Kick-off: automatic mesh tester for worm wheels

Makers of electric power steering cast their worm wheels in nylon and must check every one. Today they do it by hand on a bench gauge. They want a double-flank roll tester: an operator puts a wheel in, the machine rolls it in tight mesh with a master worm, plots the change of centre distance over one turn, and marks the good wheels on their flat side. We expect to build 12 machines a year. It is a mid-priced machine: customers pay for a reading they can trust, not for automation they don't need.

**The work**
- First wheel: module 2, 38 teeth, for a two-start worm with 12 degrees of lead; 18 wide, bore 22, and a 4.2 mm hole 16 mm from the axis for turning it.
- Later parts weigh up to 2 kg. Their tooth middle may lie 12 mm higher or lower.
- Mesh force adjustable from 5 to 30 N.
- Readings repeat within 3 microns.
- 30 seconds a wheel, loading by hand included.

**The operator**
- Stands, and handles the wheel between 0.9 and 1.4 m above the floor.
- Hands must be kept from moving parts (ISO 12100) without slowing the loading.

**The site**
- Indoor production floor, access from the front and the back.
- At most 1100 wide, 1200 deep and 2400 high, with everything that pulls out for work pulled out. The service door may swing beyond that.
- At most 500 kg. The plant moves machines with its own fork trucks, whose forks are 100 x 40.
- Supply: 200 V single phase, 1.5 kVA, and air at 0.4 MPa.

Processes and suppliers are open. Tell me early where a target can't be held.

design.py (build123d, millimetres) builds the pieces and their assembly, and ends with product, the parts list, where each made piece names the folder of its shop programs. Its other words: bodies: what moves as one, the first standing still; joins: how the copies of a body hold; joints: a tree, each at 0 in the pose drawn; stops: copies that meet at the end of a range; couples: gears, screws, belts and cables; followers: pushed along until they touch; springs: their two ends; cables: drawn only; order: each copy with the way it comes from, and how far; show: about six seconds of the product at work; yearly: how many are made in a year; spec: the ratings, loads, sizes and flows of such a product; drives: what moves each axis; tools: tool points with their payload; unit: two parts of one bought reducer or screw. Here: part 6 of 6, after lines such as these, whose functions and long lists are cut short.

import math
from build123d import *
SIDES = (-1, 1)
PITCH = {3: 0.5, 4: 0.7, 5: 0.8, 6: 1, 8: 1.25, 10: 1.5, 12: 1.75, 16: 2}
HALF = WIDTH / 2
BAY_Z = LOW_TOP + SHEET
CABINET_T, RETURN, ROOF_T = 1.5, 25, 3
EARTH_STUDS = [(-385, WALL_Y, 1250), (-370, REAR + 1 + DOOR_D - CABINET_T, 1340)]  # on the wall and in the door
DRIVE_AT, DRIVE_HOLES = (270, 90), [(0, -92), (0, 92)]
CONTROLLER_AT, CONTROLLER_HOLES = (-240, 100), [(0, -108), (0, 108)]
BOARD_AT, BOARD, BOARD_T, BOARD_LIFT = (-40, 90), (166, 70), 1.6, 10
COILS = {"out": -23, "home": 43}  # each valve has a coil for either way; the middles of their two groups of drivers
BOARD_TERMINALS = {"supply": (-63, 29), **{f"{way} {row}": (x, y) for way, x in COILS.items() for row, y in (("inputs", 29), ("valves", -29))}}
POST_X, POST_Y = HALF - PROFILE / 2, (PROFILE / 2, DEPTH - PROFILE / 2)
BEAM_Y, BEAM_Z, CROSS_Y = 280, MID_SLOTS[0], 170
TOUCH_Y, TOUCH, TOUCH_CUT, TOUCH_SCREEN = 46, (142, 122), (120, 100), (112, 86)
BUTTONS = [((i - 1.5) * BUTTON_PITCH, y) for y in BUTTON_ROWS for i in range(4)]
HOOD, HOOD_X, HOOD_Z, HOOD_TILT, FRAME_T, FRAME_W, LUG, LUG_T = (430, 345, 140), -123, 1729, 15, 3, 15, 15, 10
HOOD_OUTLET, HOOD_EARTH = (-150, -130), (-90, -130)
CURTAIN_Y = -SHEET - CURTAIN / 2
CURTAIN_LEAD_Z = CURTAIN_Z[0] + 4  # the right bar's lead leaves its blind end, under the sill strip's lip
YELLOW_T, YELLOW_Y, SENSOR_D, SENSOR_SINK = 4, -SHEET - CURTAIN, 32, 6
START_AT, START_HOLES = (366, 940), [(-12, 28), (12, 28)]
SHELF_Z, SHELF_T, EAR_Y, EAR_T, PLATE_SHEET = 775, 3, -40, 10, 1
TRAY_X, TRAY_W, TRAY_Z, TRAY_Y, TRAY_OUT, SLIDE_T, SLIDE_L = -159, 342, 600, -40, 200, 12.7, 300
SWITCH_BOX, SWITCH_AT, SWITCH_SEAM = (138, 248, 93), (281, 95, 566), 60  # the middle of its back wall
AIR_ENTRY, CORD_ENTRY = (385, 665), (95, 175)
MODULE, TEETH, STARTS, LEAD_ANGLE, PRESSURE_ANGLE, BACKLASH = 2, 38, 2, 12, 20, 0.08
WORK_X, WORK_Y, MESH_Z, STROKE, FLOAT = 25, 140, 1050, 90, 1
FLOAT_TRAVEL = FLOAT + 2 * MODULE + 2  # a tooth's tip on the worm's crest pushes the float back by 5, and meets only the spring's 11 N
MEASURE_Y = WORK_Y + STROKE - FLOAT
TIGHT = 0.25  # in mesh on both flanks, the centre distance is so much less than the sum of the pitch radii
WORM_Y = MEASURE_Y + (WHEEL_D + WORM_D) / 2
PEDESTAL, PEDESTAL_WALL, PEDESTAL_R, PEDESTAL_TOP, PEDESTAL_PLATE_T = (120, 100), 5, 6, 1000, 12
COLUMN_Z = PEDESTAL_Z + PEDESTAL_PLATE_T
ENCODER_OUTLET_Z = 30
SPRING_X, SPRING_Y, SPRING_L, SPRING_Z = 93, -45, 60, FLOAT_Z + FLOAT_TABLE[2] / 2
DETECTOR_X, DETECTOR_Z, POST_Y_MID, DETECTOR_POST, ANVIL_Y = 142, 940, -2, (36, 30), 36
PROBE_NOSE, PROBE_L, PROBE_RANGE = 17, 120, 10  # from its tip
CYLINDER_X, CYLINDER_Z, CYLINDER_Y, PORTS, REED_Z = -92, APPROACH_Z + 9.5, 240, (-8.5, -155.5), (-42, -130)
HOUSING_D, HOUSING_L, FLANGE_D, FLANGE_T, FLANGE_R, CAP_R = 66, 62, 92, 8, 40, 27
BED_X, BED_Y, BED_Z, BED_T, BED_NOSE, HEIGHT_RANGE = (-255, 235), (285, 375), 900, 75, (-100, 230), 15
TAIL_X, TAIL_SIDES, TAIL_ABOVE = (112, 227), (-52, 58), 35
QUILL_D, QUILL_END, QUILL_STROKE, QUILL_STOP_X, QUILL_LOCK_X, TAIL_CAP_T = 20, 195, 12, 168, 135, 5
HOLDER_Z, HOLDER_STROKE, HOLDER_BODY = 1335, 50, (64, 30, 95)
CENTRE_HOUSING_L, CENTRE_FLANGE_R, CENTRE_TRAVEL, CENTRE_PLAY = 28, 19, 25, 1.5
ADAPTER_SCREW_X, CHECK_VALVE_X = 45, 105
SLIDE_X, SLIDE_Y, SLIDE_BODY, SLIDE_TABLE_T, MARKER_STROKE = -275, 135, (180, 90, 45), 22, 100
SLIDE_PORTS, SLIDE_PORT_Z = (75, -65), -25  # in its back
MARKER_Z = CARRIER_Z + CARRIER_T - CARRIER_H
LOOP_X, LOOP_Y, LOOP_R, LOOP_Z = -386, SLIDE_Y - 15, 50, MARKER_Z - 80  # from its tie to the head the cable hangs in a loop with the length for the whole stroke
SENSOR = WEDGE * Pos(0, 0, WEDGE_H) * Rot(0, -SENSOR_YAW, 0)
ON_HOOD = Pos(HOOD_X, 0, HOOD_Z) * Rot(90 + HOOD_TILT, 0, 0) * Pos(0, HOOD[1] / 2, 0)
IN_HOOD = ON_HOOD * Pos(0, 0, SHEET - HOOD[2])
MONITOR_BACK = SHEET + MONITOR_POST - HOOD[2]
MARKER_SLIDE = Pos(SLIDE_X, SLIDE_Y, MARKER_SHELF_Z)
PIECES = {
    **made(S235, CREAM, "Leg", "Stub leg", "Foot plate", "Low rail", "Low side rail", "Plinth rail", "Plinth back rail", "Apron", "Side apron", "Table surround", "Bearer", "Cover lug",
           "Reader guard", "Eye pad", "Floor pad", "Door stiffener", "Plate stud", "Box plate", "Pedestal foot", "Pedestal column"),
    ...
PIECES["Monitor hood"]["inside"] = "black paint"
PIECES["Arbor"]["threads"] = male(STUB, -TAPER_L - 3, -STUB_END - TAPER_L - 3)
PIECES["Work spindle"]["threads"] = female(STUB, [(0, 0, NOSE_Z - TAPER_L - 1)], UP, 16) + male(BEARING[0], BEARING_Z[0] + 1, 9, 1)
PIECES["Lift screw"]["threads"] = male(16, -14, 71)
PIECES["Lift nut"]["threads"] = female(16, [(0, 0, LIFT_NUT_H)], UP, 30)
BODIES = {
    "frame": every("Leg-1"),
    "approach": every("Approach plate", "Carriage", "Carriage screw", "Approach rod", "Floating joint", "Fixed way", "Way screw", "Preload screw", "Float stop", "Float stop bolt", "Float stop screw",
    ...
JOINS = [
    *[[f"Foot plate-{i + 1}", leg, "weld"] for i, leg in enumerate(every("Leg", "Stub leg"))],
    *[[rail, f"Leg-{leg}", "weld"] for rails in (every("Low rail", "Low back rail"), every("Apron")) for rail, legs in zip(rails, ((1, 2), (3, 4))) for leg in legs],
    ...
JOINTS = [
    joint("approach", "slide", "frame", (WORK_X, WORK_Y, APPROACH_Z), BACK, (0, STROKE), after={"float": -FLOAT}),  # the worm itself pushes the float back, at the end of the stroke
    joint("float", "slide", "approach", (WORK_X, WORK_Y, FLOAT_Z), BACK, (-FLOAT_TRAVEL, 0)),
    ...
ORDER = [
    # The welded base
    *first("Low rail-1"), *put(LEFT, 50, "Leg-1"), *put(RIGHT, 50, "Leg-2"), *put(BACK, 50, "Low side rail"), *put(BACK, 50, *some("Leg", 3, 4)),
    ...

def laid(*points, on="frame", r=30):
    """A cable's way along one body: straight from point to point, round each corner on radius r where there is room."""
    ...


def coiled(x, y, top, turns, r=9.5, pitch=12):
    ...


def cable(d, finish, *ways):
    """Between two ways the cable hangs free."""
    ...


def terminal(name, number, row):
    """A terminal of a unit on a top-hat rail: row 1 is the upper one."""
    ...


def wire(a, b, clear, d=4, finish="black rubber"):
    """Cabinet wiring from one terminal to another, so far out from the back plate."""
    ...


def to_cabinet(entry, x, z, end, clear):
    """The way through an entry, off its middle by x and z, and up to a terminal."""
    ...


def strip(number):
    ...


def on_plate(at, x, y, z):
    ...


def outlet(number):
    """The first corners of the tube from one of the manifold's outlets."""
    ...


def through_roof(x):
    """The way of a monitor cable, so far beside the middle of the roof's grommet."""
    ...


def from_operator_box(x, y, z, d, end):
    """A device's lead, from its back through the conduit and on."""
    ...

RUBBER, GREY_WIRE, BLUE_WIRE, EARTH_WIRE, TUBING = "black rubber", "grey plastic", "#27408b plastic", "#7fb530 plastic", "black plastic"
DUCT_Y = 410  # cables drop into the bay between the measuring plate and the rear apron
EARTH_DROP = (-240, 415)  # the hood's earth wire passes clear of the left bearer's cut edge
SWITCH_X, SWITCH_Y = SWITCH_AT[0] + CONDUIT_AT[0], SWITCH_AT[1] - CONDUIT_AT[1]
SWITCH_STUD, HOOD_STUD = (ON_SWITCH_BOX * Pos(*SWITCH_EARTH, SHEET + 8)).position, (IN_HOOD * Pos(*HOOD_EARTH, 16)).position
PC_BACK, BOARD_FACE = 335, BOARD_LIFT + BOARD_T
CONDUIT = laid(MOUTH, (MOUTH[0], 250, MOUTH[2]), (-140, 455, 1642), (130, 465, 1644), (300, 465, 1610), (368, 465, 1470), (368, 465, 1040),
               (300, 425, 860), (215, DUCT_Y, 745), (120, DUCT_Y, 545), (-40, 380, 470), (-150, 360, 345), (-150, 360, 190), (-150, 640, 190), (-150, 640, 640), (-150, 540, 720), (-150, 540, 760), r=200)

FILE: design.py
# Supply rails
#   200 V, 7.5 A: grey conduit, 15 A main breaker, terminal strip, 10 A protector, filter.
#   Earth: to a stud in the switch box, for the base; on to the strip's earth terminal; from there to studs on the cabinet's wall and door and in the monitor hood.
#   200 V, always on: filter, to the servo drive's control supply (0.1 A) and the marker controller (0.3 A).
#   200 V switched: two contactors in series, to the 100 W servo drive's power stage (motor 0.6 A, peak 1.8 A).
#   100 V, 3 A: transformer, to PC and monitor.
#   24 V, 6.5 A: power supply, to PLC, safety relay 1, probe amplifier, fan, touch panel and sensors (2 A in all).
#   24 V switched by safety relay 1: to the contactors' coils, the dump valve and safety relay 2.
#   24 V switched by safety relay 2: to the drive's two safe-torque-off inputs, the marker's enable input and the valve board.
# Drivers and inputs
#   Worm servo: servo drive, by a 7 mm power cable with an earth core and a 6 mm encoder cable; no brake. The PLC commands the drive.
#   Approach, upper centre and marker cylinders: six 1 W coils, from the valve board by two 6 mm cables; the PLC switches the board.
#   Detector: probe amplifier, by a screened 3 mm lead; USB to the PC. Spindle encoder: the PLC's counter, by a 5 mm cable.
#   Stop button (two channels, in the black conduit): safety relay 1. It drops both contactors and dumps the supply air.
#   Light curtain (through the terminal strip): safety relay 2. It takes away torque, marking and the coils' supply; mains and air stay on while a wheel is loaded.
#     Without current the valves go to their closed centres, so each cylinder stops where it is, with air on both sides; the check valve holds the upper centre.
#     After a stop the air comes back softly, and the PLC lifts the upper centre before it sends the approach home.
#   Buttons, touch panel, start switch, part sensor, pressure switch and cylinder switches: PLC, through the terminal strip.
#   Marking head: marker controller, by a 14 mm cable. Keyboard and barcode reader: PC, by USB. Fan: 24 V, always on.
# Air, 0.4 MPa: blue hose, shut-off valve, filter regulator, mist separator with pressure switch, precision regulator, soft-start dump valve, three 5/3 valves,
#   and two tubes to each cylinder, each with a meter-out speed controller.
# Each line is a whole cable with its cores; plugs and ties are left out, and the units have more terminals than are drawn
CABLES = [
    # Mains
    cable(28, "#8d8f93 plastic", laid((SWITCH_X, SWITCH_Y, 501), (SWITCH_X, SWITCH_Y, 340), (365, -45, 175), (480, -70, 105), (590, -100, 14), (700, -130, 14), r=300)),
    cable(9, GREY_WIRE, laid((SWITCH_AT[0], 50, 631), (SWITCH_AT[0], 50, 661), (SWITCH_AT[0], 200, 661), (250, 330, 560), *to_cabinet(3, 0, 0, strip(1), 70))),
    wire(terminal("Terminal strip", 1, 1), terminal("Circuit protector", 1, -1), 70, 6),
    wire(terminal("Circuit protector", 2, 1), terminal("Noise filter", 2, 1), 85, 6),
    wire(terminal("Noise filter", 3, -1), terminal("Contactor-1", 1, -1), 90, 6),
    wire(terminal("Contactor-1", 2, 1), terminal("Contactor-2", 1, 1), 95, 6),
    wire(terminal("Contactor-2", 3, 1), on_plate(DRIVE_AT, 0, -62, 135), 160, 6),
    wire(terminal("Noise filter", 3, 1), on_plate(DRIVE_AT, 0, -48, 135), 175, 5),
    wire(terminal("Noise filter", 2, -1), on_plate(CONTROLLER_AT, 40, -75, 120), 145, 6),
    wire(terminal("Noise filter", 4, 1), terminal("Power supply", 3, -1), 125, 5),
    cable(5, RUBBER, laid(terminal("Noise filter", 1, -1), (-106, 625, 985), (235, 690, 400), (235, 690, BAY_Z + 110))),
    cable(6, RUBBER, laid((200, 690, BAY_Z + 110), (200, 690, 300), (46, 600, 386), (46, 400, 386), (25, 400, 165), (25, PC_BACK, 165))),
    cable(4, EARTH_WIRE, laid(SWITCH_STUD - (0, 8, 0), (SWITCH_STUD.X, SWITCH_Y, SWITCH_STUD.Z), (SWITCH_X, SWITCH_Y, SWITCH_STUD.Z), (SWITCH_X, SWITCH_Y, 501), r=15)),  # the mains' earth core
    cable(4, EARTH_WIRE, laid(SWITCH_STUD + (0, 0, 5), (SWITCH_STUD.X, SWITCH_STUD.Y, 600), (SWITCH_STUD.X, 60, 661), (SWITCH_AT[0] + 7, 60, 661), (SWITCH_AT[0] + 7, 200, 661), (259, 330, 561),
                              *to_cabinet(3, 9, 1, strip(12), 120), r=15)),
    cable(4, EARTH_WIRE, laid(HOOD_STUD, *((IN_HOOD * Pos(x, HOOD_OUTLET[1] + 7, z)).position for x, z in ((HOOD_EARTH[0], 45), (HOOD_OUTLET[0], 45), (HOOD_OUTLET[0], -47))), *through_roof(7),
                              (*EARTH_DROP, 800), (*EARTH_DROP, 330), (-225, 370, 204), *to_cabinet(0, 5, 4, strip(12), 130))),
    wire(terminal("Terminal strip", 12, 1), tuple(Vector(EARTH_STUDS[0]) + (0, 16, 0)), 125, 4, EARTH_WIRE),
    cable(4, EARTH_WIRE, laid(Vector(EARTH_STUDS[0]) + (0, 8, 5), (-385, 500, 1400), (-370, 740, 1400), (-370, 750, 1260)),
          laid((-370, 785, 1260), (-370, 785, 1340), Vector(EARTH_STUDS[1]) - (0, 16, 0), on="door", r=15)),
    # 24 V and signals in the cabinet
    wire(terminal("Power supply", 3, 1), terminal("PLC", 12, -1), 100, 4, BLUE_WIRE),
    wire(terminal("Power supply", 2, 1), terminal("Safety relay-1", 2, 1), 130, 4, BLUE_WIRE),
    wire(terminal("Power supply", 1, 1), terminal("Probe amplifier", 1, 1), 140, 4, BLUE_WIRE),
    wire(terminal("Power supply", 2, 1), terminal("Terminal strip", 11, 1), 135, 4, BLUE_WIRE),
    cable(4, GREY_WIRE, laid(terminal("PLC", 12, 1), (-189, 600, 1515), (-350, 600, 1510), (-350, 650, 1502), (CABINET_T + 25 - HALF, 650, 1502), r=15)),
    wire(terminal("Safety relay-1", 2, -1), terminal("Contactor-1", 3, 1), 120, 4, BLUE_WIRE),
    wire(terminal("Safety relay-1", 1, 1), terminal("Contactor-2", 2, 1), 150, 4, BLUE_WIRE),
    wire(terminal("Safety relay-1", 1, 1), terminal("Safety relay-2", 2, 1), 105, 4, BLUE_WIRE),
    wire(terminal("Terminal strip", 6, 1), terminal("Safety relay-2", 2, -1), 110, 5, GREY_WIRE),
    wire(terminal("Safety relay-2", 1, -1), on_plate(BOARD_AT, *BOARD_TERMINALS["supply"], BOARD_FACE), 105, 4, BLUE_WIRE),
    wire(terminal("Safety relay-2", 1, 1), on_plate(DRIVE_AT, 0, 38, 135), 185, 5, BLUE_WIRE),
    wire(terminal("Safety relay-2", 1, 1), on_plate(CONTROLLER_AT, -40, 75, 120), 140, 4, BLUE_WIRE),
    *[wire(terminal("PLC", i, -1), on_plate(BOARD_AT, *BOARD_TERMINALS[f"{way} inputs"], BOARD_FACE), 95, 5, GREY_WIRE) for i, way in enumerate(COILS, 1)],
    wire(terminal("PLC", 10, -1), on_plate(DRIVE_AT, 0, 65, 135), 165, 6, GREY_WIRE),
    wire(terminal("PLC", 2, 1), on_plate(CONTROLLER_AT, 40, 75, 120), 155, 5, GREY_WIRE),
    wire(terminal("PLC", 3, -1), terminal("Terminal strip", 7, 1), 100, 10, GREY_WIRE),
    wire(terminal("PLC", 1, 1), terminal("Terminal strip", 5, 1), 175, 6, GREY_WIRE),
    # Operator box and monitor
    cable(28, RUBBER, CONDUIT),
    *[from_operator_box(x, y, 50, 4, terminal("Safety relay-1", 2, -1) if i == 4 else strip(10 + i % 2)) for i, (x, y) in enumerate(BUTTONS)],
    from_operator_box(0, TOUCH_Y, 40, 6, strip(11)),
    cable(7, RUBBER, laid(*((ON_HOOD * Pos(HOOD_OUTLET[0] - 3, HOOD_OUTLET[1], z)).position for z in (MONITOR_BACK, -HOOD[2] - 45)), *through_roof(-7), (-235, 425, 800), (-235, 425, 520), (70, 385, 255), (70, PC_BACK, 255), r=60)),
    cable(6, RUBBER, laid(*((ON_HOOD * Pos(HOOD_OUTLET[0] + 4, HOOD_OUTLET[1], z)).position for z in (MONITOR_BACK, -HOOD[2] - 45)), *through_roof(0), (-243, 432, 800),
                          (-243, 432, 330), (-214, 370, 198), (-214, 690, 198), (-214, 690, 300), (175, 690, 300), (175, 690, BAY_Z + 110), r=40)),
    # Measuring unit
    cable(7, RUBBER, laid((-270, WORM_Y, MESH_Z - 19), (-270, WORM_Y, 900), on="bed"),
          laid((-270, 395, 880), (-270, 395, 915), (-225, DUCT_Y, 915), (-225, DUCT_Y, 300), (-245, 360, 260), *to_cabinet(0, -15, 8, on_plate(DRIVE_AT, 0, -74, 135), 180), r=22)),
    cable(6, RUBBER, laid((-286, WORM_Y, MESH_Z - 19), (-286, WORM_Y, 890), on="bed"),
          laid((-286, 405, 880), (-286, 405, 930), (-210, DUCT_Y + 10, 930), (-210, DUCT_Y + 10, 320), (-230, 350, 270), *to_cabinet(0, 0, 16, on_plate(DRIVE_AT, 0, 50, 135), 195), r=22)),

    cable(5, GREY_WIRE, laid((WORK_X, WORK_Y, PEDESTAL_TOP - HOUSING_L - 30), (WORK_X, WORK_Y, COLUMN_Z + ENCODER_OUTLET_Z), (WORK_X, WORK_Y + 70, COLUMN_Z + ENCODER_OUTLET_Z), on="float"),
          laid((100, 370, 830), (100, DUCT_Y, 830), (100, DUCT_Y, 620), (75, 370, 470), *to_cabinet(2, 15, 10, terminal("PLC", 5, -1), 190))),
    cable(3, RUBBER, laid((WORK_X + DETECTOR_X, WORK_Y + ANVIL_Y + 1 - PROBE_L, DETECTOR_Z), (WORK_X + DETECTOR_X, 42, DETECTOR_Z), (205, 50, 900), (205, 110, 830), on="approach", r=20),
          laid((245, 300, 790), (245, 395, 790), (235, 395, 700), (235, 395, 620), *to_cabinet(3, 14, 12, terminal("Probe amplifier", 2, -1), 160))),
    *[cable(4, GREY_WIRE, laid((CYLINDER_X - 4, CYLINDER_Y - z, CYLINDER_Z + 17), (x, CYLINDER_Y - z, CYLINDER_Z + 17), (x, 390, 765), (x, 391, 700), (x, 391, 560), (45, 375, 440),
                                 *to_cabinet(2, -15, lane, strip(8), 60 + lane), r=12)) for z, x, lane in ((REED_Z[0], -124, 14), (REED_Z[1], -118, 8))],
    # Marker
    cable(14, RUBBER, laid((LOOP_X + 2 * LOOP_R, LOOP_Y, MARKER_Z), (LOOP_X + 2 * LOOP_R, LOOP_Y, LOOP_Z), (LOOP_X + LOOP_R, LOOP_Y, LOOP_Z), on="marker", r=LOOP_R),
          laid((LOOP_X, LOOP_Y, LOOP_Z + LOOP_R), (LOOP_X, LOOP_Y, 1290), (LOOP_X, 330, 1290), (-358, 400, 1200), (-358, 400, 560), (-300, 330, 400), (-250, 330, 190),
               *to_cabinet(0, -4, -12, on_plate(CONTROLLER_AT, -40, -75, 120), 215), r=45)),
    # Curtain, start switch, part sensor and reader
    cable(5, RUBBER, laid((-POST_X - 15, CURTAIN_Y, 858), (-440, CURTAIN_Y, 850), (-438, -25, 720), (-350, -25, 688), (-290, -20, 678), (-270, 60, 672), (-230, 400, 660), (-200, 400, 540), (40, 360, 420),
                          *to_cabinet(2, -15, -4, strip(6), 85), r=60)),
    *[cable(5, RUBBER, laid(*start, (368 - 8 * i, -30 + 6 * i, 810), (365 - 8 * i, -24 + 6 * i, 720), (300, -14, 678 - 6 * i), (195 - 8 * i, -12, 678 - 6 * i), (195 - 8 * i, 330, 660 - 6 * i), (225, 360, 580),
                            *to_cabinet(3, -16, 8 - 9 * i, strip(2 + i), 85), r=40))
      for i, start in enumerate((((START_AT[0], YELLOW_Y - 19, START_AT[1] - 52), (START_AT[0], YELLOW_Y - 19, 850)), ((POST_X - 15, -10, CURTAIN_LEAD_Z), (355, -10, CURTAIN_LEAD_Z))))],
    cable(4, RUBBER, laid((SENSOR * Pos(-20, -21, 12)).position, (332, YELLOW_Y - 24, 950), (335, -25, 850), (350, -10, 800), (345, -8, 725), (290, -6, 664), (178, -6, 664), (178, 330, 645), (215, 360, 560),
                          *to_cabinet(3, -12, -14, strip(4), 100))),
    cable(3, RUBBER, laid((HALF + 36, EAR_Y + 119, SHELF_Z + 19), (HALF + 36, 150, SHELF_Z + 19), (451, 150, 720), (451, 150, 625)), coiled(442, 150, 598, 28),
          laid((446, 150, 240), (452, 130, 190), (452, *CORD_ENTRY), (340, *CORD_ENTRY), (320, 370, 140), (70, 370, 200), (70, PC_BACK, 200), r=15)),
    # PC
    cable(3, GREY_WIRE, laid((TRAY_X + 34, TRAY_Y + 132.5, TRAY_Z + 14), (TRAY_X + 34, TRAY_Y + SLIDE_L + 15, TRAY_Z + 14), on="tray"),
          laid((-110, 250, 420), (-110, 290, 330), (48, 370, 230), (48, PC_BACK, 230))),
    cable(4, GREY_WIRE, laid((30, PC_BACK, 270), (30, 380, 270), (60, 370, 385), *to_cabinet(2, 0, -15, terminal("Probe amplifier", 1, -1), 175), r=15)),
    cable(5, GREY_WIRE, laid((48, PC_BACK, 275), (48, 365, 275), (75, 360, 392), *to_cabinet(2, 15, -8, terminal("PLC", 7, -1), 205), r=15)),
    # Air and valves
    cable(12, "#3f6f9f plastic", laid((HALF + 40, 153, 570), (HALF + 40, 112, 570), (HALF + 40, 140, 380), (HALF + 35, 178, 200), (HALF + 18, 200, 6), (HALF - 150, 260, 6), r=60)),
    cable(6, TUBING, laid((HALF + 32, 271, 560), (HALF + 32, 305, 560))),
    cable(6, TUBING, laid((HALF + 20, 345, 535), (HALF + 20, 381, 535))),
    cable(4, TUBING, laid((HALF + 27, 335, 567), (HALF + 27, 335, 581), (HALF + 27, 362, 581), (HALF + 27, 362, 595), r=13)),
    cable(6, TUBING, laid((HALF + 20, 419, 530), (HALF + 20, 445, 530), (HALF + 75, 420, 600), (HALF + 70, *AIR_ENTRY), (330, *AIR_ENTRY), (150, 300, 560), (-212, 150, 520), (-212, 150, 444), r=40)),
    cable(3, GREY_WIRE, laid((HALF + 25, 378, 649), (HALF + 25, 378, 668), (330, 378, 668), (275, 360, 570), *to_cabinet(3, 15, -10, strip(5), 50), r=10)),
    *[cable(6, RUBBER, laid((-228 - 8 * i, 150, 222), (-228 - 8 * i, 150, 175 - 8 * i), (-130 + 6 * i, 150, 160 - 8 * i), (-130 + 6 * i, 300, 215 - 8 * i),
                            *to_cabinet(1, 15 + 5 * i, 14 - 8 * i, on_plate(BOARD_AT, *BOARD_TERMINALS[f"{way} valves"], BOARD_FACE), 160 - 8 * i))) for i, way in enumerate(COILS)],
    cable(4, RUBBER, laid((-190, 150, 406), (-140, 150, 406), (-140, 260, 340), (-140, 260, 200), (-164, 300, 216), *to_cabinet(1, -14, 16, terminal("Safety relay-1", 1, -1), 170), r=20)),
    *[cable(6, TUBING, laid(*outlet(n), (x, 330, 210 + 20 * n), (x, 400 + 20 * (n - 1), 420), (x, 400 + 20 * (n - 1), 700), *corners, (CYLINDER_X - 20, CYLINDER_Y - z, CYLINDER_Z + 26), r=20))
      for n, x, z, corners in ((1, -125, PORTS[0], ((-135, 400, CYLINDER_Z + 26), (-135, CYLINDER_Y - PORTS[0], CYLINDER_Z + 26))),
                               (2, -150, PORTS[1], ((-160, CYLINDER_Y - PORTS[1], CYLINDER_Z + 26),)))],
    *[cable(6, TUBING, laid(*outlet(n), (-30, 345, 250 + 10 * n), (x, 432, 480), (x, 432, 780), (x + 150, 432, 960), (x + 175, 432, 1440), (300, 330, 1350 + 10 * n), (180, BEAM_Y, 1440 + 5 * n),
                            (CHECK_VALVE_X + port, BEAM_Y, 1480), (CHECK_VALVE_X + port, BEAM_Y, BEAM_Z + 96), r=40)) for n, x, port in ((3, 160, -16), (4, 168, -32))],
    *[cable(4, TUBING, laid((WORK_X + 46, MEASURE_Y, HOLDER_Z + z), (x, MEASURE_Y, HOLDER_Z + z), (x + 10, BEAM_Y, BEAM_Z + 20 + port), (CHECK_VALVE_X + 59, BEAM_Y, BEAM_Z + 20 + port), r=15))
      for z, x, port in ((18, 180, 30), (80, 195, 48))],
    *[cable(6, TUBING, laid(*outlet(n), (x, 330, 230 + 20 * n), (x, 432, 480), (x, 432, 800), (x - 130, 432, 1000), (x - 130, 432, 1290),
                            *(MARKER_SLIDE.position + (port + u, v, SLIDE_PORT_Z) for u, v in ((45, 115), (45, 56), (20, 56))), r=40))
      for n, x, port in zip((5, 6), (-190, -200), SLIDE_PORTS)],
    cable(3, GREY_WIRE, laid((WORK_X, MEASURE_Y, HOLDER_Z + 95), (WORK_X, MEASURE_Y, 1470), (120, 310, 1470), (352, 425, 1380), (352, 425, 980), (176, 432, 780), (176, 432, 620), (215, 380, 578),
                             *to_cabinet(3, -4, 18, strip(7), 115))),
    cable(3, RUBBER, laid((WORK_X - HOLDER_BODY[0] / 2, MEASURE_Y, HOLDER_Z + 8), (-34, MEASURE_Y, HOLDER_Z + 8), (-34, MEASURE_Y, 1302), (-110, 290, 1308), (-292, 414, 1308), (-292, 414, 1000),
                          (-172, 432, 800), (-172, 432, 548), (56, 370, 446), *to_cabinet(2, 6, 18, strip(9), 108), r=15)),
    cable(3, GREY_WIRE, laid((-300, SLIDE_Y + 45, 1300), (-300, 422, 1300), (-300, 422, 1000), (-180, 432, 800), (-180, 432, 540), (50, 370, 440), *to_cabinet(2, -2, 18, strip(9), 100))),
]

WHEEL_TURN = 360
CREEP = 360 / STARTS  # the worm creeps on by one pitch as the wheel comes in, so that a tooth that lands on its crest drops into the gap
product = {
    "name": "Automatic worm-wheel mesh tester",
    "yearly": 12,
    "pieces": PIECES,
    "bodies": BODIES,
    "joins": JOINS,
    "joints": JOINTS,
    "stops": [
        {"joint": "approach", "at": STROKE, "between": ["Approach plate-1", "Approach stop-1"]},
        {"joint": "float", "at": 0, "between": ["Float table-1", "Float stop screw-2"]},
        {"joint": "float", "at": -FLOAT_TRAVEL, "between": ["Float table-1", "Float stop screw-1"]},
        *[{"joint": "height", "at": s * HEIGHT_RANGE, "between": ["Pillar-1", "Pillar stop-1"]} for s in SIDES],
        {"joint": "quill", "at": 0, "between": ["Tail quill-1", "Master worm-1"]},
        {"joint": "quill", "at": QUILL_STROKE, "between": ["Tail quill-1", "Quill stop-1"]},
        {"joint": "marker", "at": 0, "between": ["Marker damper-1", "Marker slide-1"]},
        {"joint": "marker", "at": MARKER_STROKE, "between": ["Marker table-1", "Marker out damper-1"]},
        *[{"joint": "centre slide", "at": s * CENTRE_PLAY, "between": ["Holder lower plate-1", "Float pin-1"]} for s in SIDES],
    ],
    "couples": [
        {"follows": "rotor", "drive": "worm", "ratio": 5, "between": ["Reducer input-1", "Reducer output-1"], "unit": True},
        {"follows": "height", "drive": "collar", "ratio": PITCH[16] / 360, "between": ["Lift nut-1", "Lift screw-1"]},
    ],
    "followers": [{"joint": "probe", "between": ["Detector tip-1", "Anvil-1"], "toward": 1}],
    "springs": [
        {"copy": "Float spring-1", "from": ["approach", [WORK_X + SPRING_X, WORK_Y + SPRING_Y + 2.5 + SPRING_L, SPRING_Z]], "to": ["float", [WORK_X + SPRING_X, WORK_Y + SPRING_Y + 2.5, SPRING_Z]]},
        {"copy": "Quill spring-1", "from": ["bed", [TAIL_X[1], WORM_Y, MESH_Z]], "to": ["quill", [QUILL_END, WORM_Y, MESH_Z]]},
    ],
    "drives": [  # the cylinders' forces are those at 0.4 MPa
        {"joint": "worm", "by": ["Servo stator-1", "Servo rotor-1"], "rated": 0.72, "peak": 2.1, "speed": 2160},
        {"joint": "approach", "by": ["Approach cylinder-1", "Approach rod-1"], "rated": 165, "peak": 196, "speed": 50},
        {"joint": "holder", "by": ["Holder cylinder-1", "Holder rods-1"], "rated": 60, "peak": 80, "speed": 80},
        {"joint": "marker", "by": ["Marker slide-1", "Marker table-1"], "rated": 188, "peak": 251, "speed": 100},
    ],
    "tools": [{"on": "Arbor-1", "at": [WORK_X, WORK_Y, MESH_Z], "payload_kg": 2}],
    "cables": CABLES,
    "order": ORDER,
    "show": [
        {"move": {"approach": STROKE - FLOAT_TRAVEL}, "seconds": 0.7},
        {"move": {"approach": STROKE, "float": TIGHT - FLOAT, "worm": CREEP, "spindle": CREEP * STARTS / TEETH}, "seconds": 0.5},
        {"move": {"holder": CENTRE_TRAVEL, "centre slide": TIGHT}, "seconds": 0.5},  # only once the detector reads full mesh
        {"move": {"worm": CREEP + WHEEL_TURN * TEETH / STARTS, "spindle": CREEP * STARTS / TEETH + WHEEL_TURN, "centre": WHEEL_TURN}, "seconds": 2.8, "steady": True},
        {"move": {"holder": 0, "centre slide": 0}, "seconds": 0.4},
        {"move": {"approach": 0, "float": 0}, "seconds": 0.8},
        {"move": {"marker": MARKER_STROKE}, "seconds": 0.6},
        {"move": {"marker": 0}, "seconds": 0.5},
    ],
    "spec": {"grams": 400000, "volts": 200, "watts": 1500},
}
